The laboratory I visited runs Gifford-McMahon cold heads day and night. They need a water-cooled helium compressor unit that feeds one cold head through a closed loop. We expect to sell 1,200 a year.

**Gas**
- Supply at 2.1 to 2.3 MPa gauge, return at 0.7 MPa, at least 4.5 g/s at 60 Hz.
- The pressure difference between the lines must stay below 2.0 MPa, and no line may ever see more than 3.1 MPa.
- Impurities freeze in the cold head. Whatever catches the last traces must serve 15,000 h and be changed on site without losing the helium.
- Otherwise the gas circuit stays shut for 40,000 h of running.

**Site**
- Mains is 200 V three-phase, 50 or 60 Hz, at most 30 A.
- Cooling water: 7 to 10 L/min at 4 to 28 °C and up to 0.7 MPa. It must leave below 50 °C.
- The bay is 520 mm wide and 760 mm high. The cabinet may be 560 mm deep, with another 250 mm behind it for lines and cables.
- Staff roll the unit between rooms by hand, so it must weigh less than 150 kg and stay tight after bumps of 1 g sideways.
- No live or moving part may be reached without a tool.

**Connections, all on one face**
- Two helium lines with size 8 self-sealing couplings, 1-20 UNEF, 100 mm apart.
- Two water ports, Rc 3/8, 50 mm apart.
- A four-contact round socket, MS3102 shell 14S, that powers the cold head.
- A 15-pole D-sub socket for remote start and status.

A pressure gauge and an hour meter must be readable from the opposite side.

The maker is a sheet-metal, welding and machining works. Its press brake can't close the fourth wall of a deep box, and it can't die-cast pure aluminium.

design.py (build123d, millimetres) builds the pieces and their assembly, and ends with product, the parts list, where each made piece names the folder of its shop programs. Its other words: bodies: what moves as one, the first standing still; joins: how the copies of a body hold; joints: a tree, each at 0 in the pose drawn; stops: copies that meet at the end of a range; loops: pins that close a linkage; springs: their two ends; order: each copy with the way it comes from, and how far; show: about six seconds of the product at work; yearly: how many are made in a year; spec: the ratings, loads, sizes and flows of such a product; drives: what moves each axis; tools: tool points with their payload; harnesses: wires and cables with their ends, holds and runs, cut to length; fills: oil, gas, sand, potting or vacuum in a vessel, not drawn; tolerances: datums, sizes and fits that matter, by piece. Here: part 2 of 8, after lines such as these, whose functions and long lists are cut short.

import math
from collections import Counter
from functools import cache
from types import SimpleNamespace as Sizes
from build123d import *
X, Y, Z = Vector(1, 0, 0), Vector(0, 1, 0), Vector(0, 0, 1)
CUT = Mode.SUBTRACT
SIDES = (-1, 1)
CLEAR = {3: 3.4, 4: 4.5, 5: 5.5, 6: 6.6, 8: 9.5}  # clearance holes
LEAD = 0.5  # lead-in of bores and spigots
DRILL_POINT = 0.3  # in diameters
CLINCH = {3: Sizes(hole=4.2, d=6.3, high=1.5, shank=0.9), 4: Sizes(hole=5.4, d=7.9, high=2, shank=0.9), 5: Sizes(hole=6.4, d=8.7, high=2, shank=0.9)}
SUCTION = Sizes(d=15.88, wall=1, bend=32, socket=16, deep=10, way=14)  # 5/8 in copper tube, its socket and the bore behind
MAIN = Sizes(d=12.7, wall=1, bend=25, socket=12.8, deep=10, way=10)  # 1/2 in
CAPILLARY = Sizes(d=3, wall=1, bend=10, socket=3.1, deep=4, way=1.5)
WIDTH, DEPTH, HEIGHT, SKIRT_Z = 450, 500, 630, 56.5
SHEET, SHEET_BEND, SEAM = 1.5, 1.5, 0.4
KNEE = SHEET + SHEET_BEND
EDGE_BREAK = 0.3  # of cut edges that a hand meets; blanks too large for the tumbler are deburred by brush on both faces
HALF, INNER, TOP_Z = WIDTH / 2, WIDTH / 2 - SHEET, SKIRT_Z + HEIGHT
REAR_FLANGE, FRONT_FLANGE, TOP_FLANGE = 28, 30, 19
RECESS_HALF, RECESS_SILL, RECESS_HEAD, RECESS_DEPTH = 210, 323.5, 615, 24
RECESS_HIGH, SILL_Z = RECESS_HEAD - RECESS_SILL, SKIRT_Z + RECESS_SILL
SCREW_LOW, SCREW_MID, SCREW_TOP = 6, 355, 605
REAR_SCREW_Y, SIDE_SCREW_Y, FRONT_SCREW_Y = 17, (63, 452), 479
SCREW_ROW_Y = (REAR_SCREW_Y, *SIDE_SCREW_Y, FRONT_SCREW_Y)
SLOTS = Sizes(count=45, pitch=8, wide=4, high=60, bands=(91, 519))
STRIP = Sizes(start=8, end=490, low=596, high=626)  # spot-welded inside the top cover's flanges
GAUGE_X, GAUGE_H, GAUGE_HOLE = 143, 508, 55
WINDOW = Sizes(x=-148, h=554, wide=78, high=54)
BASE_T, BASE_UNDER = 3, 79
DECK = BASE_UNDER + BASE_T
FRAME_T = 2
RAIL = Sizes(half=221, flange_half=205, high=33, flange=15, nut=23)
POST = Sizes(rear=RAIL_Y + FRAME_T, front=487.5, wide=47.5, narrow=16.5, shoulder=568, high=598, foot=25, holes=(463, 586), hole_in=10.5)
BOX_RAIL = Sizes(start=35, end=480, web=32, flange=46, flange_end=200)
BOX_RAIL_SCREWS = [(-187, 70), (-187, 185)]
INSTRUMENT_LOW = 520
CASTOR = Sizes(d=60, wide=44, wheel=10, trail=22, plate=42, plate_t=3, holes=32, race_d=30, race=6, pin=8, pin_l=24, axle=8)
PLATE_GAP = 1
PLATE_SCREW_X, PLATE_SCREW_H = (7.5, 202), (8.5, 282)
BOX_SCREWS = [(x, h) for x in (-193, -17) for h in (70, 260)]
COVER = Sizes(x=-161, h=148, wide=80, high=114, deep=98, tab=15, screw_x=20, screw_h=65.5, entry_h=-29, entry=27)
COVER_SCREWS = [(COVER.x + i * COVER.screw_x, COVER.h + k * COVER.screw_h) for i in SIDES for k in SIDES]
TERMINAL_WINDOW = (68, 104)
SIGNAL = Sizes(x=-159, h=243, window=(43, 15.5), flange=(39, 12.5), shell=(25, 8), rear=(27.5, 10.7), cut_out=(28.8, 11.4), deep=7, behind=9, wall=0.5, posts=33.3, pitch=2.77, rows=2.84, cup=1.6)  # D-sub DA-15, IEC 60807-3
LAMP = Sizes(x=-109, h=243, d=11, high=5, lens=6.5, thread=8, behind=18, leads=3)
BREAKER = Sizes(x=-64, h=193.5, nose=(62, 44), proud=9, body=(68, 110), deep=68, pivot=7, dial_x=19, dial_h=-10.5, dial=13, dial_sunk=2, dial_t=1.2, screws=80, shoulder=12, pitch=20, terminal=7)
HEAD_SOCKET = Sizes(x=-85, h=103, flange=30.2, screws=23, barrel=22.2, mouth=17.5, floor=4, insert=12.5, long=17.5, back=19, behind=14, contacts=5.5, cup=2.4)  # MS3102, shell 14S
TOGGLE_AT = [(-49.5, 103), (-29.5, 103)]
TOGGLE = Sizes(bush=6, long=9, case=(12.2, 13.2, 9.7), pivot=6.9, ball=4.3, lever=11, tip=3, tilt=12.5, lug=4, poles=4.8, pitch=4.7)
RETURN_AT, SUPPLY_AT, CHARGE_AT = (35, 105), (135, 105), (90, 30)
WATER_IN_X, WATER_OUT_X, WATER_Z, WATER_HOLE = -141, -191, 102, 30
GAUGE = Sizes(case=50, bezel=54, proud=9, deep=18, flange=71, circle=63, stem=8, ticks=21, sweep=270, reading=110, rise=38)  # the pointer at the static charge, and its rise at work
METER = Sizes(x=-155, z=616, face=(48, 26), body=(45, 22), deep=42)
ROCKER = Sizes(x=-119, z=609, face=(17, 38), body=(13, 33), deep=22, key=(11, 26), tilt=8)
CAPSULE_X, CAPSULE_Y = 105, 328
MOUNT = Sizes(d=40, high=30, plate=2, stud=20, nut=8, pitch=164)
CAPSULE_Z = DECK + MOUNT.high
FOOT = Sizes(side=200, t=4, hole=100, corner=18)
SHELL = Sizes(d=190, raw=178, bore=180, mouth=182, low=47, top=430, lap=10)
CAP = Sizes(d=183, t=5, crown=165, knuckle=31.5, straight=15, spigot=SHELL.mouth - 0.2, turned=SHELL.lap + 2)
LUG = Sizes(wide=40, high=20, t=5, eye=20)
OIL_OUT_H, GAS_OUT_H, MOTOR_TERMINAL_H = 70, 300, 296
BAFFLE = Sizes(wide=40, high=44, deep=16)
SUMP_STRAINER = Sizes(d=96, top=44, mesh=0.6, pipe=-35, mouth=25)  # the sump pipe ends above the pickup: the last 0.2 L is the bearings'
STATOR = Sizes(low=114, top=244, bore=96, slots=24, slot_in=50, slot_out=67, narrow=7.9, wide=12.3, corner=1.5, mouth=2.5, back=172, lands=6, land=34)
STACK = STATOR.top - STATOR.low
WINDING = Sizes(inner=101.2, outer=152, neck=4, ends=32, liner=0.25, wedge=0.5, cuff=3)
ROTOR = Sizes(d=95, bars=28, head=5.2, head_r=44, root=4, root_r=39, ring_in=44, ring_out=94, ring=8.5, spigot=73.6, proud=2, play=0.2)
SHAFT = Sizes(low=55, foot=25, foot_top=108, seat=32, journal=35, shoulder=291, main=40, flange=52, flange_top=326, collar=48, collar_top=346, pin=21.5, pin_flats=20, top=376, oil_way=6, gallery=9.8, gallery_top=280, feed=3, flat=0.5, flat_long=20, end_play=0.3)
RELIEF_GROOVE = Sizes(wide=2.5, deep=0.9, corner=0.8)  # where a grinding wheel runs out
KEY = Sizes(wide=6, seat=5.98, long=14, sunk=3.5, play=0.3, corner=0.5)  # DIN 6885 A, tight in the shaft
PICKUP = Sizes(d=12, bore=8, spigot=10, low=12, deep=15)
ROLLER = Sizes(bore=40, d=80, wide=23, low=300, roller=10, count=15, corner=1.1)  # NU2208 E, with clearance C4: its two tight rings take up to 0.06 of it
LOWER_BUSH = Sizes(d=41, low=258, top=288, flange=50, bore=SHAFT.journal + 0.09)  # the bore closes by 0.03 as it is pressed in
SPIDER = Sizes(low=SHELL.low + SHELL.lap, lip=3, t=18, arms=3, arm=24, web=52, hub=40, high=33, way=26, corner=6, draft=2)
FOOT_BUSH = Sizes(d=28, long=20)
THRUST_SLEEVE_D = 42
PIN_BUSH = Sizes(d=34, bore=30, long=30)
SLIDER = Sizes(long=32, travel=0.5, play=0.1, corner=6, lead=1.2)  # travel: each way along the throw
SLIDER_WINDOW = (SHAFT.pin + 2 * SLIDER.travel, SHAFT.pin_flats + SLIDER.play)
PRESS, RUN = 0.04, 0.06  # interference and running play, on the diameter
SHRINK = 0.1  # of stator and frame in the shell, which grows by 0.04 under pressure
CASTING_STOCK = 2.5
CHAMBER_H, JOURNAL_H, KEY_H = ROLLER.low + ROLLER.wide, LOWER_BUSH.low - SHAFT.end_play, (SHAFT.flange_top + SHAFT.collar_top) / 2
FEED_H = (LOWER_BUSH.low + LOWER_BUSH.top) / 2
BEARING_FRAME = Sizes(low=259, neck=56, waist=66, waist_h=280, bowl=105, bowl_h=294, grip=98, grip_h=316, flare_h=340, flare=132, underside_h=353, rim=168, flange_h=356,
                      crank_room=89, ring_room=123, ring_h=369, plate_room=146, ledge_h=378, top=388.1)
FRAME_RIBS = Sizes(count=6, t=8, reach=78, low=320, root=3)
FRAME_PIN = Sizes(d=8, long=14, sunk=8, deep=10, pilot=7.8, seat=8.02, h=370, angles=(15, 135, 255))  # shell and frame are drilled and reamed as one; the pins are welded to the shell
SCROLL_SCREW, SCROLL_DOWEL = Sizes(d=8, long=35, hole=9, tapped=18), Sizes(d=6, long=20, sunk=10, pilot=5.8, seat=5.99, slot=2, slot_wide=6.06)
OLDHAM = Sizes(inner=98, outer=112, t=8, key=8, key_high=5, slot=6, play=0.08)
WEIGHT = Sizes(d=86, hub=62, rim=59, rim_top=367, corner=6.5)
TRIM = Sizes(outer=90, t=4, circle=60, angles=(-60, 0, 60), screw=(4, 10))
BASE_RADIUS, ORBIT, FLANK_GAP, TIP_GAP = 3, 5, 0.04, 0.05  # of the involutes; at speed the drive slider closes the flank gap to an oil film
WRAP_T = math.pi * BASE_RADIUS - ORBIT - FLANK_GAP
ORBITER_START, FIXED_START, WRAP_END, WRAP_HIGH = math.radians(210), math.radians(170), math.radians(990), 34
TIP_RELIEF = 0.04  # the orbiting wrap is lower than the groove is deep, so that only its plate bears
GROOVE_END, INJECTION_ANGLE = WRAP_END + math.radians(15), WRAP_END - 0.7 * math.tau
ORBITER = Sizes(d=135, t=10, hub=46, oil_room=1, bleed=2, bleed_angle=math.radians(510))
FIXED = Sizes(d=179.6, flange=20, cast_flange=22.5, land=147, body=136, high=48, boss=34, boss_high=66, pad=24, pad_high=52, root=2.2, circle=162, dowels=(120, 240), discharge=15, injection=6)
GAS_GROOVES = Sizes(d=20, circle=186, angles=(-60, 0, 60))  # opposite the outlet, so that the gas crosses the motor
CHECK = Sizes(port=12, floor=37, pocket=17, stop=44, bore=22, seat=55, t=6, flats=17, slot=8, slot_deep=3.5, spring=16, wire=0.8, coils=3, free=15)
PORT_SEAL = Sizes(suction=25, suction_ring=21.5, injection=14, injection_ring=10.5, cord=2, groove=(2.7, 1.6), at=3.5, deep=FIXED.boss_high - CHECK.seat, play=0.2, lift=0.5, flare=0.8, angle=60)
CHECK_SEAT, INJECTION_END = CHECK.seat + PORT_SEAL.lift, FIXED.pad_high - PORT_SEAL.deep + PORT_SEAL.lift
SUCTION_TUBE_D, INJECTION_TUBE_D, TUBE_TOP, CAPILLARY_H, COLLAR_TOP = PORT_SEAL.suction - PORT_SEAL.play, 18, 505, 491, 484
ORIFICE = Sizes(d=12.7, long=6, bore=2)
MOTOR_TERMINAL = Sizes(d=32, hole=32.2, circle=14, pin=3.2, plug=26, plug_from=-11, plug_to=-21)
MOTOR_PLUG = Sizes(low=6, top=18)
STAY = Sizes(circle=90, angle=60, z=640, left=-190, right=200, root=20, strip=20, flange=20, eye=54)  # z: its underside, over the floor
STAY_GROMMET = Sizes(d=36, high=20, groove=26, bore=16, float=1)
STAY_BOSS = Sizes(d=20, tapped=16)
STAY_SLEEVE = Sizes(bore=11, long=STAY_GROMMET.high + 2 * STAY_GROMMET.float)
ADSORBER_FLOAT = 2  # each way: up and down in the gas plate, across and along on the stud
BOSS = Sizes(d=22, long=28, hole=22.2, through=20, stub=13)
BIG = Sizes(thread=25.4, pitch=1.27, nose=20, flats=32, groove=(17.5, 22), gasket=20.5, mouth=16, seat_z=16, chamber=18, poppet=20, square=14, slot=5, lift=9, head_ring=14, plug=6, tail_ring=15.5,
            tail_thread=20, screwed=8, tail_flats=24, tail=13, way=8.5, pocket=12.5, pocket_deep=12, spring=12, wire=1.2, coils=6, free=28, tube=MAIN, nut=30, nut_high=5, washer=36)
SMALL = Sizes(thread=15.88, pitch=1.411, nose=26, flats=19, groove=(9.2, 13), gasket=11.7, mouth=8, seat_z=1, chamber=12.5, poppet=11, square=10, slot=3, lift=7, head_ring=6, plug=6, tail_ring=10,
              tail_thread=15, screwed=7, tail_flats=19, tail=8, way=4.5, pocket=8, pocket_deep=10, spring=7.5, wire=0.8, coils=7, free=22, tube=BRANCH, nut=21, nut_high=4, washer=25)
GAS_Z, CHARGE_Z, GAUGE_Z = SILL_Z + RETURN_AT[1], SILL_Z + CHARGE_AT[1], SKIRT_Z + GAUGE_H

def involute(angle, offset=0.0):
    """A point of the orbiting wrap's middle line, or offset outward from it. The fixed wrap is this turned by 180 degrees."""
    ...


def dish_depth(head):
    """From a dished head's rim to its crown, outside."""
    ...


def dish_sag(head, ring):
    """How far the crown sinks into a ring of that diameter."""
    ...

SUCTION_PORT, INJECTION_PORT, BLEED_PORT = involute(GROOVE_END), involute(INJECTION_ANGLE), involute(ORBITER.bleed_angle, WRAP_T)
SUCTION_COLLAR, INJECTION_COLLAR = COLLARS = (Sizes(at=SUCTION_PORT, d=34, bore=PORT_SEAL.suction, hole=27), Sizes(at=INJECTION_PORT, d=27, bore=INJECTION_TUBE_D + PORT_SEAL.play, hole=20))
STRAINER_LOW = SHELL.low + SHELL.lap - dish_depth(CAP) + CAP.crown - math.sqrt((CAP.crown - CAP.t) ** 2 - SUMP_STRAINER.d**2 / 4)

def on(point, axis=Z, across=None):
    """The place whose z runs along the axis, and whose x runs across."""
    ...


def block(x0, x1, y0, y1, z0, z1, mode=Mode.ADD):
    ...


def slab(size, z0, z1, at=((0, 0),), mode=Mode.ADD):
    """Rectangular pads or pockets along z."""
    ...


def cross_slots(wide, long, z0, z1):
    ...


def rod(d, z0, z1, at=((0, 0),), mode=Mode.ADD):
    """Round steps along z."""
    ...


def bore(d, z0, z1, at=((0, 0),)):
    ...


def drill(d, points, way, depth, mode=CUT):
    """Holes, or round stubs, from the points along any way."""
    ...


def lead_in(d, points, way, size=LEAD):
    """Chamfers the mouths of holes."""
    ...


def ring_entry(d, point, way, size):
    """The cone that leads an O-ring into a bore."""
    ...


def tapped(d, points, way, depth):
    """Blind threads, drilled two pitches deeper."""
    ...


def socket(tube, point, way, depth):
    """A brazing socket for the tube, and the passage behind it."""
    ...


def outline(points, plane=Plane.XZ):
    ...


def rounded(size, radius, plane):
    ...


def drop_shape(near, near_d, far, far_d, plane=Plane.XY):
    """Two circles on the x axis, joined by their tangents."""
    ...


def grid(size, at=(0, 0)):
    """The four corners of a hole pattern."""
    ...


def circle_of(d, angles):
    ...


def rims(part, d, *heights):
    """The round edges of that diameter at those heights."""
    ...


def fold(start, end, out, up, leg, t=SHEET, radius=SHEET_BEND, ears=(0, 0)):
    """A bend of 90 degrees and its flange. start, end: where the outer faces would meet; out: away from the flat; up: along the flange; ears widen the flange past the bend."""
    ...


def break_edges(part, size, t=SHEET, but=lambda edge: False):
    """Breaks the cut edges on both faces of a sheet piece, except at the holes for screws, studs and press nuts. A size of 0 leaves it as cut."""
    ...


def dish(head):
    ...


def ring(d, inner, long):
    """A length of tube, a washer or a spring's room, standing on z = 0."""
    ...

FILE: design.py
def make_box_rail():
    """Ties the left posts and carries the control box on its flange."""
    with BuildPart() as part:
        block(0, FRAME_T, BOX_RAIL.start, BOX_RAIL.end, 2 * FRAME_T, BOX_RAIL.web)
        fold((0, BOX_RAIL.start, 0), (0, BOX_RAIL.flange_end, 0), -Z, X, BOX_RAIL.flange, FRAME_T, FRAME_T)
        bore(CLINCH[4].hole, 0, FRAME_T, [(x + INNER - FRAME_T, y) for x, y in BOX_RAIL_SCREWS])
    return part.part


def make_instrument_plate():
    """Ties the front posts and carries gauge, hour meter and drive switch. Origin at the middle of its top outer corner."""
    with BuildPart() as part:
        block(-RAIL.half, RAIL.half, -SHEET, 0, INSTRUMENT_LOW - TOP_Z + SHEET, -KNEE)
        fold((-RAIL.flange_half, 0, 0), (RAIL.flange_half, 0, 0), Z, -Y, RAIL.flange)
        with BuildSketch(Plane.XZ.shift_origin((0, 0, SHEET - TOP_Z))):
            with Locations((GAUGE_X, GAUGE_Z)):
                Circle(GAUGE.case / 2 + 0.5)
                with PolarLocations(GAUGE.circle / 2, 3, 90):
                    Circle(CLINCH[3].hole / 2)
            for unit in (METER, ROCKER):
                with Locations((unit.x, unit.z)):
                    Rectangle(unit.body[0] + 0.2, unit.body[1] + 0.2)
            with Locations(*[(side * (INNER - POST.hole_in), DECK + h) for side in SIDES for h in POST.holes]):
                Circle(CLEAR[5] / 2)
        extrude(amount=SHEET, mode=CUT)
    return part.part


# ================================================================ skin
def end_panel(flange, screw_y):
    """A face with flanges at the top and sides, toward +y. Origin at the middle of its lower edge."""
    ear = SHEET_BEND - SEAM / 2
    block(KNEE - HALF, HALF - KNEE, 0, SHEET, 0, HEIGHT - KNEE)
    fold((KNEE - HALF, 0, HEIGHT), (HALF - KNEE, 0, HEIGHT), Z, Y, flange, ears=(KNEE - SEAM, KNEE - SEAM))
    for side in SIDES:
        fold((side * HALF, 0, 0), (side * HALF, 0, HEIGHT - KNEE), X * side, Y, flange, ears=(0, ear))
        drill(CLEAR[5], [(side * HALF, screw_y, h) for h in (SCREW_LOW, SCREW_TOP)], X * -side, SHEET)


def in_corner_seam(edge):
    """Where an end panel's bends meet, and where its flanges close on each other."""
    x, y, z = edge.center()
    return (y < KNEE + SEAM and z > HEIGHT - KNEE - SEAM) or (HALF - KNEE < abs(x) < HALF - SEAM / 2 and abs(HEIGHT - SHEET - z) < SEAM)


def on_reveal(edge):
    """Round the back of the recess's opening, where the reveals are welded on."""
    return edge.center().Y > SHEET / 2 and abs(edge.center().X) < RECESS_HALF + SEAM and RECESS_SILL - SEAM < edge.center().Z < RECESS_HEAD + SEAM


def make_rear_frame(edge=EDGE_BREAK):
    with BuildPart() as part:
        end_panel(REAR_FLANGE, REAR_SCREW_Y)
        block(-RECESS_HALF, RECESS_HALF, 0, SHEET, RECESS_SILL, RECESS_HEAD, CUT)
        drill(WATER_HOLE, [(x, 0, WATER_Z - SKIRT_Z) for x in (WATER_IN_X, WATER_OUT_X)], Y, SHEET)
        break_edges(part, edge, but=lambda e: in_corner_seam(e) or on_reveal(e))
    return part.part


def make_reveal():
    """Half the lining of the recess: sill and right jamb, or head and left jamb. Origin at the middle of the opening."""
    low, deep = -RECESS_HIGH / 2 - SHEET, RECESS_DEPTH - SHEET
    with BuildPart() as part:
        block(-RECESS_HALF - SHEET, RECESS_HALF - SHEET_BEND, 0, deep, low, low + SHEET)
        fold((RECESS_HALF + SHEET, 0, low), (RECESS_HALF + SHEET, deep, low), X, Z, RECESS_HIGH + SHEET)
    return part.part


def make_front_panel(edge=EDGE_BREAK):
    """Built facing -y like the rear frame, and turned round in the product."""
    with BuildPart() as part:
        end_panel(FRONT_FLANGE, DEPTH - FRONT_SCREW_Y)
        with BuildSketch(Plane.XZ):
            with Locations((-GAUGE_X, GAUGE_H)):
                Circle(GAUGE_HOLE / 2)
            with Locations((-WINDOW.x, WINDOW.h)):
                Rectangle(WINDOW.wide, WINDOW.high)
        extrude(amount=-SHEET, mode=CUT)
        break_edges(part, edge, but=in_corner_seam)
    return part.part


def make_side_panel(edge=EDGE_BREAK):
    """Lies flat: x runs from the cabinet's rear face to its front, y upward. The same on both sides."""
    with BuildPart() as part:
        with BuildSketch():
            with Locations((REAR_FLANGE + SEAM, 0)):
                Rectangle(DEPTH - REAR_FLANGE - FRONT_FLANGE - 2 * SEAM, HEIGHT - TOP_FLANGE - SEAM, align=Align.MIN)
            with Locations(*[(DEPTH / 2, h) for h in SLOTS.bands]):
                with GridLocations(SLOTS.pitch, 0, SLOTS.count, 1):
                    SlotOverall(SLOTS.high, SLOTS.wide, rotation=90, mode=CUT)
            with Locations(*[(y, h) for y in SIDE_SCREW_Y for h in (SCREW_LOW, SCREW_MID, SCREW_TOP)]):
                Circle(CLEAR[5] / 2, mode=CUT)
        extrude(amount=SHEET)
        break_edges(part, edge)
    return part.part


def make_top_cover(edge=EDGE_BREAK):
    """Origin on its top, over the middle of the cabinet's rear face."""
    rear, front = REAR_FLANGE + SEAM, DEPTH - FRONT_FLANGE - SEAM
    with BuildPart() as part:
        block(KNEE - HALF, HALF - KNEE, rear, front, -SHEET, 0)
        for side in SIDES:
            fold((side * HALF, rear, 0), (side * HALF, front, 0), X * side, -Z, TOP_FLANGE)
        break_edges(part, edge)
    return part.part


def make_cover_strip():
    """Takes the top row of panel screws. Lies flat, with its row of nuts on the x axis."""
    with BuildPart() as part:
        block(STRIP.start, STRIP.end, STRIP.low - SCREW_TOP, STRIP.high - SCREW_TOP, 0, FRAME_T)
        bore(CLINCH[5].hole, 0, FRAME_T, [(y, 0) for y in SCREW_ROW_Y])
    return part.part


def recess_plate(side):
    """Lies flat, face up: origin at the middle of the sill, on its back."""
    block(side * PLATE_GAP, side * (RECESS_HALF - PLATE_GAP), PLATE_GAP, RECESS_HIGH - PLATE_GAP, 0, SHEET)
    bore(CLEAR[5], 0, SHEET, [(side * x, h) for x in PLATE_SCREW_X for h in PLATE_SCREW_H])


def make_gas_plate(edge=EDGE_BREAK):
    with BuildPart() as part:
        recess_plate(1)
        bore(math.ceil(BIG.thread), 0, SHEET, [RETURN_AT])
        with BuildSketch(), Locations(SUPPLY_AT):  # under its washer
            SlotCenterToCenter(2 * ADSORBER_FLOAT, math.ceil(BIG.thread), rotation=90)
        extrude(amount=SHEET, mode=CUT)
        bore(math.ceil(SMALL.thread) + 0.5, 0, SHEET, [CHARGE_AT])
        break_edges(part, edge)
    return part.part


def make_electrical_plate(edge=EDGE_BREAK):
    with BuildPart() as part:
        recess_plate(-1)
        bore(CLEAR[4], 0, SHEET, BOX_SCREWS + COVER_SCREWS)
        bore(LAMP.d + 1, 0, SHEET, [(LAMP.x, LAMP.h)])
        bore(TOGGLE.bush + 4.5, 0, SHEET, TOGGLE_AT)
        slab(SIGNAL.window, 0, SHEET, [(SIGNAL.x, SIGNAL.h)], CUT)
        slab([v + 2 for v in BREAKER.nose], 0, SHEET, [(BREAKER.x, BREAKER.h)], CUT)
        slab([HEAD_SOCKET.flange + 2] * 2, 0, SHEET, [(HEAD_SOCKET.x, HEAD_SOCKET.h)], CUT)
        slab(TERMINAL_WINDOW, 0, SHEET, [(COVER.x, COVER.h)], CUT)
        break_edges(part, edge)
    return part.part


def make_terminal_cover():
    """Stands on its two tabs at z = 0, the face with the cable entry on top."""
    half_w, half_h, left = COVER.wide / 2, COVER.high / 2, SHEET - COVER.wide / 2
    with BuildPart() as part:
        block(left, half_w - KNEE, KNEE - half_h, half_h - KNEE, COVER.deep - SHEET, COVER.deep)
        fold((half_w, KNEE - half_h, COVER.deep), (half_w, half_h - KNEE, COVER.deep), X, -Z, COVER.deep - 1, ears=[SHEET_BEND - SEAM] * 2)
        for side in SIDES:
            fold((left, side * half_h, COVER.deep), (half_w - KNEE, side * half_h, COVER.deep), Y * side, -Z, COVER.deep - KNEE, ears=(0, KNEE - SEAM))
            root = side * (half_h - SHEET)
            fold((left, root, 0), (half_w - SEAM, root, 0), -Z, Y * side, COVER.tab + SHEET)
        tips = part.edges().filter_by(Axis.Z).filter_by(lambda e: abs(e.center().Y) > half_h + COVER.tab - 0.1)
        chamfer(tips, COVER.tab - 2)
        bore(CLEAR[4], 0, SHEET, grid((2 * COVER.screw_x, 2 * COVER.screw_h)))
        bore(COVER.entry, COVER.deep - SHEET, COVER.deep, [(0, COVER.entry_h)])
    return part.part


def make_terminal_cover_side():
    # Welded in and dressed flush: the brake can't fold a fourth wall on so deep a box
    with BuildPart() as part:
        block(-COVER.high / 2, COVER.high / 2, 1, COVER.deep, 0, SHEET)
        fillet(part.edges().filter_by(Axis.Z).group_by(Axis.Y)[-1], KNEE)
    return part.part


# ================================================================ castors (bought): the plate seats on z = 0, the wheels trail toward +x
CASTOR_AXLE = Vector(CASTOR.trail, 0, CASTOR.d / 2 - BASE_UNDER)
CASTOR_NECK = -CASTOR.plate_t - CASTOR.race


def make_castor_plate():
    with BuildPart() as part:
        extrude(rounded([CASTOR.plate] * 2, 4, Plane.XY), amount=-CASTOR.plate_t)
        bore(CLEAR[5], -CASTOR.plate_t, 0, grid([CASTOR.holes] * 2))
        rod(CASTOR.race_d, CASTOR_NECK, 0)
        rod(CASTOR.pin, CASTOR_NECK - CASTOR.pin_l, 0)
    return part.part


def make_castor_body():
    between = CASTOR.wide - 2 * CASTOR.wheel - 0.6
    with BuildPart() as part:
        drill(CASTOR.d - 3, [CASTOR_AXLE - Y * between / 2], Y, between, Mode.ADD)
        fillet(part.edges().filter_by(GeomType.CIRCLE), 3)
        rod(between - 1, CASTOR_AXLE.Z, CASTOR_NECK - 0.1)
        drill(CASTOR.axle, [CASTOR_AXLE - Y * (CASTOR.wide / 2 - 4)], Y, CASTOR.wide - 8, Mode.ADD)
        bore(CASTOR.pin + 0.2, CASTOR_NECK - CASTOR.pin_l - 0.1, 0)
    return part.part


def make_castor_wheel():
    """About z, its inner face on z = 0."""
    with BuildPart() as part:
        rod(CASTOR.d, 0, CASTOR.wheel)
        fillet(part.edges().filter_by(GeomType.CIRCLE), 2)
        bore(0.72 * CASTOR.d, CASTOR.wheel - 1, CASTOR.wheel)
        rod(0.62 * CASTOR.d, CASTOR.wheel - 1, CASTOR.wheel)  # hub cap
        bore(CASTOR.axle + 0.2, 0, CASTOR.wheel - 3.9)
    return part.part


# ================================================================ scroll capsule
def make_capsule_foot():
    with BuildPart() as part:
        extrude(rounded([FOOT.side] * 2, FOOT.corner, Plane.XY), amount=FOOT.t)
        bore(FOOT.hole, 0, FOOT.t)
        bore(CLEAR[8], 0, FOOT.t, grid([MOUNT.pitch] * 2))
    return part.part


def capsule_cap():
    """Drawn oversize; the spigot is turned to the shell's mouth."""
    dish(CAP)
    add(ring(SHELL.d, CAP.spigot, CAP.turned), mode=CUT)


def make_capsule_bottom_cap():
    with BuildPart() as part:
        capsule_cap()
    return part.part


def make_capsule_top_cap():
    """Only its spigot locates it. The holes clear the tubes by 1 a side, of which the tolerances take 0.6."""
    with BuildPart() as part:
        capsule_cap()
        for collar in COLLARS:
            bore(collar.hole, 0, dish_depth(CAP), [collar.at])
    return part.part


def collar_foot(collar):
    """The cap's slope under a collar, and the collar's length on its axis."""
    slope = math.asin(collar.at.length / CAP.crown)
    skin = SHELL.top - SHELL.lap + dish_depth(CAP) - dish_sag(CAP, 2 * collar.at.length)
    return math.degrees(slope), COLLAR_TOP - skin + dish_sag(CAP, collar.hole) / math.cos(slope)


def tube_collar(collar):
    """Welded over its hole in the closed cap, on a mandrel that stands in the fixed scroll; the tube and its O-ring come after that heat. The top is on z = 0, and the slope falls toward +x."""
    slope, long = collar_foot(collar)
    with BuildPart() as part:
        rod(collar.d, -long - collar.d, 0)
        bore(collar.bore, -long - collar.d, 0)
        ring_entry(collar.bore, Z * 0, -Z, PORT_SEAL)
        split(bisect_by=Plane(Pos(0, 0, -long) * Rot(0, slope, 0)))
    return part.part


def make_suction_collar():
    return tube_collar(SUCTION_COLLAR)


def make_injection_collar():
    return tube_collar(INJECTION_COLLAR)


def make_lifting_lug():
    """Lies flat; its origin stands on the top cap's crown."""
    with BuildPart() as part:
        with BuildSketch():
            SlotCenterToCenter(2 * LUG.high, LUG.wide, rotation=90)
            with Locations((0, LUG.high)):
                Circle(LUG.eye / 2, mode=CUT)
            with Locations((0, -CAP.crown)):
                Circle(CAP.crown, mode=CUT)
        extrude(amount=LUG.t)
    return part.part


STAY_AT = circle_of(STAY.circle, [STAY.angle])[0]
STAY_SEAT_H = STAY.z + (FRAME_T - STAY_SLEEVE.long) / 2 - CAPSULE_Z
STAY_SLOPE = math.degrees(math.asin(STAY.circle / 2 / CAP.crown))
STAY_BOSS_L = STAY_SEAT_H - (SHELL.top - SHELL.lap + dish_depth(CAP) - dish_sag(CAP, STAY.circle))


def make_stay_boss():
    """Welded on the top cap, whose slope falls toward +x. Its top is on z = 0."""
    with BuildPart() as part:
        rod(STAY_BOSS.d, -STAY_BOSS_L - STAY_BOSS.d, 0)
        split(bisect_by=Plane(Pos(0, 0, -STAY_BOSS_L) * Rot(0, STAY_SLOPE, 0)))
        tapped(8, [Z * 0], -Z, STAY_BOSS.tapped)
    return part.part

def make_capsule_stay():
    """Spot-welded behind the instrument plate: it holds the capsule's head sideways, so that a bump doesn't bend the pipes. Origin on its outer corner, in the cabinet's middle."""
    s, eye = STAY, Vector(CAPSULE_X + STAY_AT[0], CAPSULE_Y + STAY_AT[1] - POST.front)
    tip = eye.Y - s.eye / 2
    with BuildPart() as part:
        with BuildSketch() as shelf:
            Polygon((s.left, -2 * FRAME_T), (s.left, -s.strip), (s.root, -s.strip), (eye.X - s.eye / 2, tip), (eye.X + s.eye / 2, tip), (s.right, -s.strip), (s.right, -2 * FRAME_T), align=None)
            fillet([v for v in shelf.vertices() if s.left + 1 < v.X < s.right - 1], s.strip)
            with Locations(eye):
                Circle(STAY_GROMMET.groove / 2, mode=CUT)
        extrude(amount=FRAME_T)
        fold((s.left, 0, 0), (s.right, 0, 0), Y, Z, s.flange, FRAME_T, FRAME_T)
    return part.part


def make_stay_grommet():
    """Bought; the stay's underside is on z = 0."""
    g = STAY_GROMMET
    low, top = ((FRAME_T + side * g.high) / 2 for side in SIDES)
    with BuildPart() as part:
        rod(g.d, low, top)
        fillet(rims(part, g.d, low, top), 4)
        bore(g.d, 0, FRAME_T)
        rod(g.groove, 0, FRAME_T)
        bore(g.bore, low, top)
    return part.part


def make_stay_sleeve():
    """Its wide bore lets it find the grommet before the bolt is tightened."""
    return ring(STAY_GROMMET.bore, STAY_SLEEVE.bore, STAY_SLEEVE.long)


FRAME_PIN_WAYS = [Vector(way) for way in circle_of(2, FRAME_PIN.angles)]


def frame_pin_holes(d, height):
    with Locations(*[on(way * (SHELL.bore / 2 - FRAME_PIN.deep) + Z * height, -way, Z) for way in FRAME_PIN_WAYS]):
        Cylinder(d / 2, FRAME_PIN.deep + FRAME_PIN.long, align=(Align.CENTER, Align.CENTER, Align.MAX), mode=CUT)
        Cone(d / 2, 0, DRILL_POINT * d, align=(Align.CENTER, Align.CENTER, Align.MIN), mode=CUT)


def make_capsule_shell():
    """Bored from both ends: the stator stops under the land that is left, the bearing frame on it, and the top cap and the foot bearing's spider each on a step."""
    long = SHELL.top - SHELL.low
    with BuildPart() as part:
        rod(SHELL.d, 0, long)
        bore(SHELL.raw, 0, long)
        for end, way, seat, step in ((Z * 0, Z, STATOR.top - SHELL.low, SHELL.lap + SPIDER.lip), (Z * long, -Z, SHELL.top - BEARING_FRAME.flange_h, SHELL.lap)):
            drill(SHELL.bore, [end], way, seat)
            drill(SHELL.mouth, [end], way, step)
            lead_in(SHELL.mouth, [end], way, 1)
            lead_in(SHELL.bore, [end + way * step], way, 0.4)
        drill(BOSS.hole, [(0, 0, h - SHELL.low) for h in (OIL_OUT_H, GAS_OUT_H)], -X, SHELL.d)
        drill(BOSS.hole, [(0, 0, OIL_OUT_H - SHELL.low)], Y, SHELL.d)
        drill(MOTOR_TERMINAL.hole, [(0, 0, MOTOR_TERMINAL_H - SHELL.low)], Y, SHELL.d)
        frame_pin_holes(FRAME_PIN.seat, FRAME_PIN.h - SHELL.low)
    return part.part


def make_outlet_baffle():
    """A hood over the gas outlet, open below: it sheds the oil that runs down the shell. z = 0 is the shell's bore at the outlet."""
    b, half = BAFFLE, BAFFLE.wide / 2
    leg = b.deep - SHELL.raw / 2 + math.sqrt(SHELL.raw**2 / 4 - half**2)
    with BuildPart() as part:
        block(KNEE - half, half - KNEE, -b.high / 2, b.high / 2 - KNEE, b.deep - SHEET, b.deep)
        for side in SIDES:
            fold((side * half, -b.high / 2, b.deep), (side * half, b.high / 2 - KNEE, b.deep), X * side, -Z, leg)
        fold((KNEE - half, b.high / 2, b.deep), (half - KNEE, b.high / 2, b.deep), Y, -Z, leg)
    return part.part


def make_sump_strainer():
    """Bought mesh basket over the mouths of oil pickup and sump pipe; its mesh is drawn as windows."""
    s, high = SUMP_STRAINER, SUMP_STRAINER.top - STRAINER_LOW
    with BuildPart() as part:
        rod(s.d, 0, high)
        bore(s.d - 2 * s.mesh, 0, high - s.mesh)
        bore(PICKUP.d + 2, 0, high, [(0, 0), (s.pipe, 0)])
        with Locations((0, 0, high / 2)), PolarLocations(s.d / 2, 8):
            Box(10, 26, high - 12, mode=CUT)
    return part.part


def stator_slot(less=0.0, start=STATOR.slot_in):
    """The section of the slot on the x axis, smaller by a lining, from a radius outward."""
    s = STATOR
    flare = (s.wide - s.narrow) / 2 / (s.slot_out - s.slot_in)
    near, far = ((x, s.narrow / 2 + flare * (x - s.slot_in) - less * math.hypot(1, flare)) for x in (start, s.slot_out - less))
    with BuildSketch() as slot:
        Polygon((near[0], -near[1]), (far[0], -far[1]), far, near, align=None)
        fillet(slot.vertices().group_by(Axis.X)[-1], s.corner - less)
    return slot.sketch


def make_stator_core(stock=0.0):
    """Between its six lands 7 L/min of cold oil (150 cSt) runs down to the sump. The yoke carries 1.6 T there at 50 Hz, and 1.35 T at 60 Hz."""
    with BuildPart() as part:
        with BuildSketch():
            with PolarLocations(STATOR.back / 2, STATOR.lands):
                Rectangle(STATOR.land, STATOR.land)
            Circle(STATOR.back / 2)
            Circle((SHELL.bore + SHRINK) / 2 + stock, mode=Mode.INTERSECT)
            Circle(STATOR.bore / 2 - stock, mode=CUT)
            with PolarLocations(0, STATOR.slots):
                add(stator_slot(), mode=CUT)
            with PolarLocations(STATOR.slot_in, STATOR.slots):
                Rectangle(6, STATOR.mouth, mode=CUT)
        extrude(amount=STACK)
    return part.part


def make_slot_liner():
    """Origin on the motor's axis, at the stack's lower face."""
    with BuildPart() as part:
        with BuildSketch(Plane.XY.offset(-WINDING.cuff)):
            add(stator_slot())
            add(stator_slot(WINDING.liner, STATOR.slot_in - 1), mode=CUT)
        extrude(amount=STACK + 2 * WINDING.cuff)
    return part.part


def make_slot_wedge():
    """Lies flat; it shuts the slot's mouth, between the legs of the liner."""
    with BuildPart() as part:
        slab((STATOR.narrow - 2 * WINDING.liner - 0.1, STACK + 2 * WINDING.cuff), 0, WINDING.wedge)
    return part.part


def make_stator_winding():
    """Three phases in delta, two poles, 120 turns a phase."""
    w = WINDING
    with BuildPart() as part:
        for z0, z1 in ((-w.neck, -w.ends), (STACK + w.neck, STACK + w.ends)):
            rod(w.outer, z0, z1)
            bore(w.inner, z0, z1)
        fillet([e for d in (w.inner, w.outer) for e in rims(part, d, -w.ends, STACK + w.ends)], 10)
        fillet(rims(part, w.outer, -w.neck, STACK + w.neck), 8)
        with BuildSketch(Plane.XY.offset(-w.neck)):
            with PolarLocations(0, STATOR.slots):
                add(stator_slot(w.liner, w.inner / 2 + 0.1))
        extrude(amount=STACK + 2 * w.neck)
    return part.part


def rotor_slot(less=0.0):
    """Drop-shaped, so that the teeth between the slots are parallel."""
    return drop_shape(ROTOR.root_r, ROTOR.root - less, ROTOR.head_r, ROTOR.head - less)


def make_rotor_core(stock=0.0):
    with BuildPart() as part:
        rod(ROTOR.d + 2 * stock, 0, STACK)
        bore(SHAFT.seat - 2 * stock, 0, STACK)
        with BuildSketch(), PolarLocations(0, ROTOR.bars):
            add(rotor_slot())
        extrude(amount=STACK, dir=Z, mode=CUT)
    return part.part


TRIM_SCREWS, RING_HOLES = circle_of(TRIM.circle, TRIM.angles), circle_of(TRIM.circle, range(0, 360, 60))


def make_rotor_bar():
    """Pushed through the core, and set fast with varnish once the rings are on. The cage loses 210 W at 18 N m: a slip of 3%."""
    with BuildPart() as part:  # a brazed copper cage of the same resistance as one die-cast in pure aluminium
        extrude(rotor_slot(ROTOR.play), amount=STACK + 2 * ROTOR.proud, dir=Z)
    return part.part


def make_rotor_end_ring():
    """Its spigot bears on the core at z = 0, inside the bars, which are brazed to the shoulder. The holes take the trim weight, and screws for balancing."""
    with BuildPart() as part:
        rod(ROTOR.ring_out, ROTOR.proud, ROTOR.ring)
        rod(ROTOR.spigot, 0, ROTOR.ring)
        bore(ROTOR.ring_in, 0, ROTOR.ring)
        bore(TRIM.screw[0], 0, ROTOR.ring, RING_HOLES)
    return part.part


def make_trim_weight():
    """Under the rotor, on the crank pin's side: takes out the couple that the balance weight leaves."""
    with BuildPart() as part:
        with BuildSketch():
            Circle(TRIM.outer / 2)
            Circle(ROTOR.ring_in / 2, mode=CUT)
            Rectangle(TRIM.outer, TRIM.outer, align=(Align.MIN, Align.CENTER), mode=Mode.INTERSECT)
        extrude(amount=TRIM.t)
        bore(CLEAR[TRIM.screw[0]], 0, TRIM.t, TRIM_SCREWS)
    return part.part


# The crankshaft's seats from below: diameter, and the heights of their ends
SHAFT_SEATS = {"foot": (SHAFT.foot - RUN, SHAFT.low, SHAFT.foot_top), "rotor": (SHAFT.seat + PRESS, SHAFT.foot_top, JOURNAL_H),
               "journal": (SHAFT.journal - RUN, JOURNAL_H, SHAFT.shoulder), "main bearing": (SHAFT.main + PRESS / 2, SHAFT.shoulder, CHAMBER_H),
               "collar": (SHAFT.collar + PRESS, SHAFT.flange_top, SHAFT.collar_top), "pin": (SHAFT.pin, SHAFT.collar_top, SHAFT.top)}


def oil_flat(d, top):
    block(-d, d, d / 2 - SHAFT.flat, d, top - SHAFT.flat_long, top, CUT)


def make_crankshaft():
    """Origin at the capsule's foot; the pin stands toward +x. Shell pressure drives oil up the bore to flats on the unloaded side of journal and drive slider; what leaves them wets the rollers.
    It runs in the main bearing and, 245 below, in the foot bush, which lies in the oil. At 18 N m these carry 4.3 and 0.74 kN: L10 is 83,000 h."""
    s, grooves = SHAFT, []
    with BuildPart() as part:
        rod(s.flange, CHAMBER_H, s.flange_top)
        for name, (d, low, high) in SHAFT_SEATS.items():
            at, way = [(ORBIT if name == "pin" else 0, 0)], 1 if low > CHAMBER_H else -1
            root, end = (low, high)[::way]
            groove = (d - 2 * RELIEF_GROOVE.deep, root, root + way * RELIEF_GROOVE.wide)
            rod(*groove, at)
            rod(d, groove[-1], end, at)
            grooves.append(groove)
            chamfer(rims(part, d, end), LEAD)
        fillet([edge for groove in grooves for edge in rims(part, *groove)], RELIEF_GROOVE.corner)
        bore(s.oil_way, s.low, s.top)
        bore(PICKUP.spigot, s.low, s.low + PICKUP.deep + 2)
        bore(s.gallery, s.low, s.gallery_top)
        with Locations(Z * s.gallery_top):
            Cone(s.gallery / 2, 0, DRILL_POINT * s.gallery, align=(Align.CENTER, Align.CENTER, Align.MIN), mode=CUT)
        lead_in(PICKUP.spigot, [Z * s.low], Z, 1)
        drill(s.feed, [Z * FEED_H], Y, s.main)
        oil_flat(s.journal, FEED_H + s.flat_long / 2)
        for side in SIDES:
            block(-s.collar, s.collar, side * s.pin_flats / 2, side * s.pin, s.collar_top + RELIEF_GROOVE.wide / 2, s.top, CUT)
        extrude(key_outline(Plane(on((0, s.collar / 2 - KEY.sunk, KEY_H), Y, Z)), KEY.seat), amount=KEY.wide, mode=CUT)
        fillet(part.edges(Select.LAST).group_by(Axis.Y)[0], KEY.corner)
    return part.part


def make_drive_slider():
    """The orbiting scroll's journal. It slides on the crank pin's flats, so that the wraps set the throw: 1.2 kN of centrifugal force against 0.3 to 0.7 of gas keeps their flanks together,
    and they part for a slug of oil. Oil pressure holds its lower face on the shaft's collar, which seals the window."""
    d, long = PIN_BUSH.bore - RUN, SLIDER.long
    with BuildPart() as part:
        rod(d, 0, long)
        chamfer(rims(part, d, long), LEAD)
        extrude(rounded(SLIDER_WINDOW, SLIDER.corner, Plane.XY), amount=long, mode=CUT)
        lead_in(SHAFT.pin_flats, [Z * 0], Z, SLIDER.lead)
        oil_flat(PIN_BUSH.bore, long)
    return part.part


def key_outline(plane, wide):
    with BuildSketch(plane) as section:
        SlotCenterToCenter(KEY.long - KEY.wide, wide)
    return section.sketch


def make_weight_key():
    with BuildPart() as part:
        extrude(key_outline(Plane.XY, KEY.wide), amount=KEY.wide)
        chamfer(part.edges().filter_by(Plane.XY), KEY.corner)
    return part.part


def make_thrust_sleeve():
    """The rotor stops on it. At work the shell's pressure lifts the shaft with about 180 N, and this sleeve runs against the lower bush."""
    long = JOURNAL_H - STATOR.top
    with BuildPart() as part:
        rod(THRUST_SLEEVE_D, 0, long)
        bore(SHAFT.seat, 0, long)
        chamfer(part.edges().filter_by(GeomType.CIRCLE), LEAD)
    return part.part


def make_oil_pickup():
    shoulder = SHAFT.low - PICKUP.low
    with BuildPart() as part:
        rod(PICKUP.d, 0, shoulder)
        rod(PICKUP.spigot + PRESS, shoulder, shoulder + PICKUP.deep)
        chamfer(rims(part, PICKUP.spigot + PRESS, shoulder + PICKUP.deep), LEAD)
        bore(PICKUP.bore, 0, shoulder + PICKUP.deep)
    return part.part


def weight_outline():
    with BuildSketch() as section:
        Circle(WEIGHT.d / 2)
        Rectangle(WEIGHT.d, WEIGHT.d + 2, align=(Align.MIN, Align.CENTER), mode=CUT)
        Circle(WEIGHT.hub / 2)
        fillet([v for v in section.vertices() if abs(abs(v.Y) - WEIGHT.hub / 2) < 0.01], WEIGHT.corner)
    return section.sketch


def make_balance_weight():
    """Keyed and shrunk on the shaft's collar, opposite the pin: 11.1 kg mm against 9.3 of the orbiting parts and 1.7 of the trim weight."""
    hub, top = SHAFT.collar_top - SHAFT.flange_top, WEIGHT.rim_top - SHAFT.flange_top
    with BuildPart() as part:
        extrude(weight_outline(), amount=top)
        block(0, WEIGHT.d, -WEIGHT.d, WEIGHT.d, hub, top, CUT)
        bore(WEIGHT.rim, hub, top)
        bore(SHAFT.collar, 0, hub)
        lead_in(SHAFT.collar, [Z * 0], Z)
        block(-KEY.wide / 2, KEY.wide / 2, 0, SHAFT.collar / 2 + KEY.wide - KEY.sunk + KEY.play, 0, hub, CUT)
    return part.part


SCROLL_BOLTS = circle_of(FIXED.circle, range(30, 360, 60))
SCROLL_DOWELS = circle_of(FIXED.circle, FIXED.dowels)
FRAME_SLOT, ORBITER_SLOT = (BEARING_FRAME.crank_room / 2 - 5, BEARING_FRAME.ring_room / 2), (OLDHAM.inner / 2 - ORBIT - 1, ORBITER.d / 2 + 5)  # radii of the ends' centres


def key_slots(ends, angle, z0, z1):
    """Two radial slots for the Oldham ring's keys."""
    with BuildSketch(Plane.XY.offset(z0)) as slots:
        with PolarLocations(sum(ends) / 2, 2, angle):
            SlotCenterToCenter(ends[1] - ends[0], OLDHAM.key)
    extrude(slots.sketch, amount=z1 - z0, mode=CUT)


def frame_casting():
    """What stays as cast of the bearing frame: neck, bowl and the ribs under the flange."""
    f, ribs = BEARING_FRAME, FRAME_RIBS
    knees = [(f.waist, f.waist_h), (f.bowl - 2, f.bowl_h), (f.bowl, f.flare_h), (f.flare, f.underside_h)]
    with BuildPart() as rib:
        extrude(outline([(1 - ribs.t / 2, ribs.low), (ribs.t / 2 - 1, ribs.low), (ribs.t / 2, f.flange_h), (-ribs.t / 2, f.flange_h)], Plane.YZ), amount=ribs.reach)
        extrude(outline([(f.waist / 2, ribs.low), (f.grip / 2, ribs.low), (ribs.reach, f.flange_h), (f.waist / 2, f.flange_h)]), amount=ribs.t, both=True, mode=Mode.INTERSECT)
        fillet(rib.edges().filter_by(lambda e: e.center().X > f.grip / 2 and ribs.low < e.center().Z < f.underside_h), 2)
    half = 180 / ribs.count
    with BuildPart() as sector:
        revolve(outline([(d / 2, h) for d, h in ((0, f.low), (f.neck, f.low), *knees, (f.rim, f.underside_h), (f.rim, f.flange_h), (0, f.flange_h))], Plane.XZ.rotated((0, 0, -half))), Axis.Z, 2 * half)
        fillet([edge for d, h in knees for edge in rims(sector, d, h)], 6)
        add(rib.part)
        fillet(sector.edges(Select.NEW), ribs.root)
    with BuildPart() as part:
        with PolarLocations(0, ribs.count, half):
            add(sector.part)
    return part.part


def make_bearing_frame():
    """Origin at the capsule's foot."""
    f = BEARING_FRAME
    with BuildPart() as part:
        rod(SHELL.bore + SHRINK, f.flange_h, f.top)
        chamfer(rims(part, SHELL.bore + SHRINK, f.flange_h, f.top), LEAD)
        bore(f.plate_room, f.ledge_h, f.top)
        bore(f.ring_room, f.ring_h, f.top)
        key_slots(FRAME_SLOT, 0, f.ring_h - OLDHAM.slot, f.ledge_h)
        tapped(SCROLL_SCREW.d, [(x, y, f.top) for x, y in SCROLL_BOLTS], -Z, SCROLL_SCREW.tapped)
        bore(SCROLL_DOWEL.seat, f.top - SCROLL_DOWEL.sunk - 1, f.top, SCROLL_DOWELS)
        bore(SCROLL_DOWEL.pilot, f.top - SCROLL_DOWEL.sunk - 2, f.top, SCROLL_DOWELS)
        lead_in(SCROLL_DOWEL.seat, [(x, y, f.top) for x, y in SCROLL_DOWELS], -Z)
        frame_pin_holes(FRAME_PIN.seat, FRAME_PIN.h)
        add(frame_casting())
        revolve(outline([(f.grip / 2, f.waist_h), (f.bowl, f.waist_h), (f.bowl, f.grip_h), (f.grip / 2, f.grip_h)]), Axis.Z, mode=CUT)  # turned true for the chuck
        bore(f.crank_room, CHAMBER_H, f.top)
        bore(ROLLER.d - PRESS, ROLLER.low, f.top)  # about P7: the load turns with the crank
        lead_in(ROLLER.d - PRESS, [Z * CHAMBER_H], -Z, 1)
        bore(ROLLER.d - 8, ROLLER.low - 2, f.top)
        bore(LOWER_BUSH.flange + 2, LOWER_BUSH.top, f.top)
        bore(LOWER_BUSH.d, f.low, f.top)
        lead_in(LOWER_BUSH.d, [Z * LOWER_BUSH.top], -Z, 1)
        bore(GAS_GROOVES.d, f.underside_h, f.top, circle_of(GAS_GROOVES.circle, GAS_GROOVES.angles))
    return part.part


def make_lower_bush():
    """Thrust bearing, and oil-filled seal of the crank room; with 0.12 of play it carries no side load. At rest its flange takes the weight of shaft and rotor."""
    long = LOWER_BUSH.top - LOWER_BUSH.low
    with BuildPart() as part:
        rod(LOWER_BUSH.d + PRESS, 0, long)
        rod(LOWER_BUSH.flange, long, SHAFT.shoulder - LOWER_BUSH.low)
        bore(LOWER_BUSH.bore, 0, SHAFT.shoulder - LOWER_BUSH.low)
        chamfer(rims(part, LOWER_BUSH.d + PRESS, 0) + rims(part, LOWER_BUSH.bore, 0, SHAFT.shoulder - LOWER_BUSH.low), LEAD)
    return part.part


def spider_casting(stock):
    """The web and its arms, whose flanks and top stay as cast; stock lies under them and on their tips."""
    s, reach = SPIDER, CAP.spigot / 2 + stock
    with BuildPart() as part:
        with BuildSketch(Plane.XY.offset(-stock)) as plan:
            Circle(s.web / 2)
            with PolarLocations(reach / 2, s.arms):
                Rectangle(reach, s.arm)
            fillet([v for v in plan.vertices() if math.hypot(v.X, v.Y) < s.web], s.corner)
        extrude(amount=s.t + stock, taper=s.draft)
    return part.part


def make_foot_bearing_spider():
    """Pressed into the stator's seat up to its lips, and shut in by the bottom cap. Origin on its underside."""
    s, seat = SPIDER, (SHELL.bore + SHRINK) / 2
    with BuildPart() as part:
        add(spider_casting(CASTING_STOCK))
        revolve(outline([(0, 0), (CAP.spigot / 2, 0), (CAP.spigot / 2, s.lip), (seat, s.lip), (seat, s.t - LEAD), (seat - LEAD, s.t), (0, s.t)]), Axis.Z, mode=Mode.INTERSECT)
        rod(s.hub, 0, s.high)
        chamfer(rims(part, s.hub, s.high), LEAD)
        bore(s.way, 0, s.high)
        bore(FOOT_BUSH.d, 0, FOOT_BUSH.long)
        lead_in(FOOT_BUSH.d, [Z * 0], Z, 1)
    return part.part


def make_foot_bush():
    return ring(FOOT_BUSH.d, SHAFT.foot, FOOT_BUSH.long)


def make_main_bearing_outer_ring():
    with BuildPart() as part:
        rod(ROLLER.d, 0, ROLLER.wide)
        chamfer(rims(part, ROLLER.d, 0, ROLLER.wide), ROLLER.corner)
        bore((ROLLER.bore + ROLLER.d) / 2 + ROLLER.roller + 0.1, 0, ROLLER.wide)
    return part.part


def make_main_bearing_inner_ring():
    mean = (ROLLER.bore + ROLLER.d) / 2
    with BuildPart() as part:
        rod(mean + 0.24 * ROLLER.roller, 0.05 * ROLLER.wide, 0.95 * ROLLER.wide)  # cage
        bore(mean - 0.24 * ROLLER.roller, 0, ROLLER.wide)
        rod(mean - 0.6 * ROLLER.roller, 0, ROLLER.wide)
        rod(ROLLER.roller, 0.17 * ROLLER.wide, 0.83 * ROLLER.wide, circle_of(mean, range(0, 360, 360 // ROLLER.count)))
        bore(ROLLER.bore, 0, ROLLER.wide)
        chamfer(rims(part, ROLLER.bore, 0, ROLLER.wide), 0.6 * ROLLER.corner)
    return part.part


def make_crank_pin_bush():
    return ring(PIN_BUSH.d, PIN_BUSH.bore, PIN_BUSH.long)


def make_oldham_ring():
    """Lower keys run along x in the frame, upper keys along y in the orbiting scroll."""
    with BuildPart() as part:
        rod(OLDHAM.outer, 0, OLDHAM.t)
        slab((OLDHAM.outer, OLDHAM.key - OLDHAM.play), -OLDHAM.key_high, 0)
        slab((OLDHAM.key - OLDHAM.play, OLDHAM.outer), OLDHAM.t, OLDHAM.t + OLDHAM.slot)
        rod(OLDHAM.outer, -OLDHAM.t, 2 * OLDHAM.t, mode=Mode.INTERSECT)
        bore(OLDHAM.inner, -OLDHAM.t, 2 * OLDHAM.t)
    return part.part


def flank(start, end, offset, sign=1):
    """Points along an involute flank, ten degrees apart."""
    steps = round(abs(end - start) / math.radians(10))
    return [involute(start + (end - start) * k / steps, offset) * sign for k in range(steps + 1)]


def discharge_port():
    """In the hollow of the fixed wrap, 1 from its nose. The orbiting nose leaves two thirds of it open at the least, and the central pocket never closes on its oil."""
    return Vector(math.cos(FIXED_START), math.sin(FIXED_START)) * BASE_RADIUS


def round_end(angle, width, way=1):
    """Three points of the half circle that ends a wrap or groove, from its outer flank to its inner; way is -1 at the nose."""
    return involute(angle, width / 2), involute(angle) + Vector(math.cos(angle), math.sin(angle)) * way * width / 2, involute(angle, -width / 2)


def orbiting_wrap():
    with BuildSketch() as wrap:
        with BuildLine():
            Spline(*flank(ORBITER_START, WRAP_END, WRAP_T / 2))
            ThreePointArc(*round_end(WRAP_END, WRAP_T))
            Spline(*flank(WRAP_END, ORBITER_START, -WRAP_T / 2))
            ThreePointArc(*round_end(ORBITER_START, WRAP_T, -1))
        make_face()
    return wrap.sketch


def fixed_groove():
    """The spiral groove between the turns of the fixed wrap; a 12 mm cutter passes everywhere."""
    with BuildSketch() as groove:
        with BuildLine():
            Spline(*flank(FIXED_START, GROOVE_END - math.pi, WRAP_T / 2, -1))
            ThreePointArc(*round_end(GROOVE_END, math.tau * BASE_RADIUS - WRAP_T))
            Spline(*flank(GROOVE_END + math.pi, FIXED_START, -WRAP_T / 2, -1))
            ThreePointArc(*[-point for point in round_end(FIXED_START, WRAP_T, -1)])
        make_face()
    return groove.sketch


def make_orbiting_scroll():
    """Origin on the back of its plate. Gas bled from a pocket presses it up against the fixed scroll, with twice what the gas needs to tilt it."""
    with BuildPart() as part:
        rod(ORBITER.d, 0, ORBITER.t)
        rod(ORBITER.hub, -PIN_BUSH.long, 0)
        fillet(rims(part, ORBITER.hub, 0), 3)
        bore(PIN_BUSH.d, -PIN_BUSH.long, ORBITER.oil_room)
        chamfer(rims(part, PIN_BUSH.d, -PIN_BUSH.long) + rims(part, ORBITER.hub, -PIN_BUSH.long) + rims(part, ORBITER.d, 0), LEAD)
        with BuildSketch(Plane.XY.offset(ORBITER.t)):
            add(orbiting_wrap())
        extrude(amount=WRAP_HIGH - TIP_RELIEF, dir=Z)
        key_slots(ORBITER_SLOT, 90, 0, OLDHAM.slot)
        bore(ORBITER.bleed, 0, ORBITER.t, [BLEED_PORT])
    return part.part


def fixed_scroll_casting(stock=0.0):
    """The back, which stays as cast, with its two bosses; stock is what the mill takes off them."""
    f = FIXED
    with BuildPart() as part:
        revolve(outline([(0, f.flange), (f.land / 2, f.flange), (f.land / 2, f.cast_flange), (f.body / 2 + 1, f.cast_flange), (f.body / 2, f.high), (0, f.high)]), Axis.Z)
        fillet(rims(part, f.body + 2, f.cast_flange) + rims(part, f.body, f.high), 4)
        for at, d, top in ((SUCTION_PORT, f.boss, f.boss_high), (INJECTION_PORT, f.pad, f.pad_high)):
            with BuildSketch(Plane.XY.offset(f.flange)):
                with Locations(at):
                    Circle(d / 2 + 1.5)
            extrude(amount=top + stock - f.flange, taper=2)
            fillet(part.edges(Select.NEW), f.root)
    return part.part


def make_fixed_scroll():
    """Origin on the face that seats on the bearing frame."""
    f = FIXED
    with BuildPart() as part:
        add(fixed_scroll_casting())
        rod(f.d, 0, f.flange)
        chamfer(rims(part, f.d, 0, f.flange), LEAD)
        extrude(fixed_groove(), amount=WRAP_HIGH, dir=Z, mode=CUT)
        bore(f.discharge, WRAP_HIGH, f.high, [discharge_port()])
        bore(f.injection, WRAP_HIGH, f.pad_high, [INJECTION_PORT])
        for d, z in ((CHECK.port, WRAP_HIGH), (CHECK.pocket, CHECK.floor), (CHECK.bore, CHECK.stop)):
            bore(d, z, f.boss_high, [SUCTION_PORT])
        for d, at, top in ((PORT_SEAL.suction, SUCTION_PORT, f.boss_high), (PORT_SEAL.injection, INJECTION_PORT, f.pad_high)):
            bore(d, top - PORT_SEAL.deep, top, [at])
            ring_entry(d, at + Z * top, -Z, PORT_SEAL)
        bore(SCROLL_SCREW.hole, 0, f.flange, SCROLL_BOLTS)
        bore(SCROLL_DOWEL.d, 0, f.flange, SCROLL_DOWELS)
        lead_in(SCROLL_DOWEL.d, [(x, y, 0) for x, y in SCROLL_DOWELS], Z)
        with BuildSketch():  # the second dowel only sets the angle
            with Locations(SCROLL_DOWELS[1]):
                SlotCenterToCenter(SCROLL_DOWEL.slot, SCROLL_DOWEL.slot_wide, 90)
        extrude(amount=SCROLL_DOWEL.sunk + 1, mode=CUT)
        bore(GAS_GROOVES.d, 0, f.flange, circle_of(GAS_GROOVES.circle, GAS_GROOVES.angles))
    return part.part


def make_check_valve_plate():
    """Its corners guide it; gas passes the four flats and the slots in its back. Its face is on z = 0."""
    with BuildPart() as part:
        rod(CHECK.bore - 0.1, -CHECK.t, 0)
        slab([CHECK.flats] * 2, -CHECK.t, 0, mode=Mode.INTERSECT)
        cross_slots(CHECK.slot, CHECK.bore, -CHECK.t, CHECK.slot_deep - CHECK.t)
    return part.part


def make_check_valve_spring():
    return ring(CHECK.spring, CHECK.spring - 2 * CHECK.wire, CHECK_SEAT - CHECK.t - CHECK.floor)


def make_suction_tube():
    """Its lower end is the check valve's seat; the oil capillary enters at the side."""
    low = BEARING_FRAME.top + CHECK_SEAT
    with BuildPart() as part:
        rod(SUCTION_TUBE_D, 0, TUBE_TOP - low)
        chamfer(part.edges().filter_by(GeomType.CIRCLE), LEAD)
        seal_groove(PORT_SEAL.suction, PORT_SEAL.groove, PORT_SEAL.at)
        socket(SUCTION, (0, 0, TUBE_TOP - low), -Z, TUBE_TOP - low)
        socket(CAPILLARY, (SUCTION_TUBE_D / 2, 0, CAPILLARY_H - low), -X, SUCTION_TUBE_D / 2)
    return part.part


def make_injection_tube():
    """The orifice lies in its socket, under the end of the pipe."""
    spigot, deep = PORT_SEAL.injection - PORT_SEAL.play, PORT_SEAL.deep
    long = TUBE_TOP - BEARING_FRAME.top - INJECTION_END - deep
    with BuildPart() as part:
        rod(INJECTION_TUBE_D, 0, long)
        rod(spigot, -deep, 0)
        chamfer(rims(part, spigot, -deep) + rims(part, INJECTION_TUBE_D, long), LEAD)
        seal_groove(PORT_SEAL.injection, PORT_SEAL.groove, PORT_SEAL.at - deep)
        bore(FIXED.injection, -deep, long)
        bore(MAIN.socket, long - MAIN.deep - ORIFICE.long, long)
        lead_in(MAIN.socket, [Z * long], -Z)
    return part.part


def make_oil_orifice():
    """Meters 6 L/min at 1 MPa."""
    with BuildPart() as part:
        rod(ORIFICE.d, 0, ORIFICE.long)
        chamfer(part.edges().filter_by(GeomType.CIRCLE), 0.3)
        bore(ORIFICE.bore, 0, ORIFICE.long)
    return part.part


TERMINAL_PINS = circle_of(MOTOR_TERMINAL.circle, (330, 210, 90))


def make_motor_terminal():
    """Glass-sealed, three pins; z = 0 on the shell's outside."""
    with BuildPart() as part:
        rod(MOTOR_TERMINAL.d, -8, 2)
        rod(2.5 * MOTOR_TERMINAL.pin, -10, 5, TERMINAL_PINS)
        rod(MOTOR_TERMINAL.pin, -17, 14, TERMINAL_PINS)
    return part.part


def make_winding_plug():
    """Bought cluster block, crimped on the winding's three leads and pushed onto the terminal's inner pins."""
    t = MOTOR_TERMINAL
    with BuildPart() as part:
        extrude(rounded([t.plug] * 2, 6, Plane.XY.offset(t.plug_to)), amount=t.plug_from - t.plug_to)
        bore(t.pin, t.plug_to + 3, t.plug_from, TERMINAL_PINS)
    return part.part


def make_motor_plug():
    """Bought cluster block, crimped on the motor cable's three cores and pushed onto the terminal's outer pins."""
    with BuildPart() as part:
        extrude(rounded([MOTOR_TERMINAL.plug] * 2, 6, Plane.XY.offset(MOTOR_PLUG.low)), amount=MOTOR_PLUG.top - MOTOR_PLUG.low)
        bore(MOTOR_TERMINAL.pin, MOTOR_PLUG.low, MOTOR_PLUG.top - 3, TERMINAL_PINS)
    return part.part
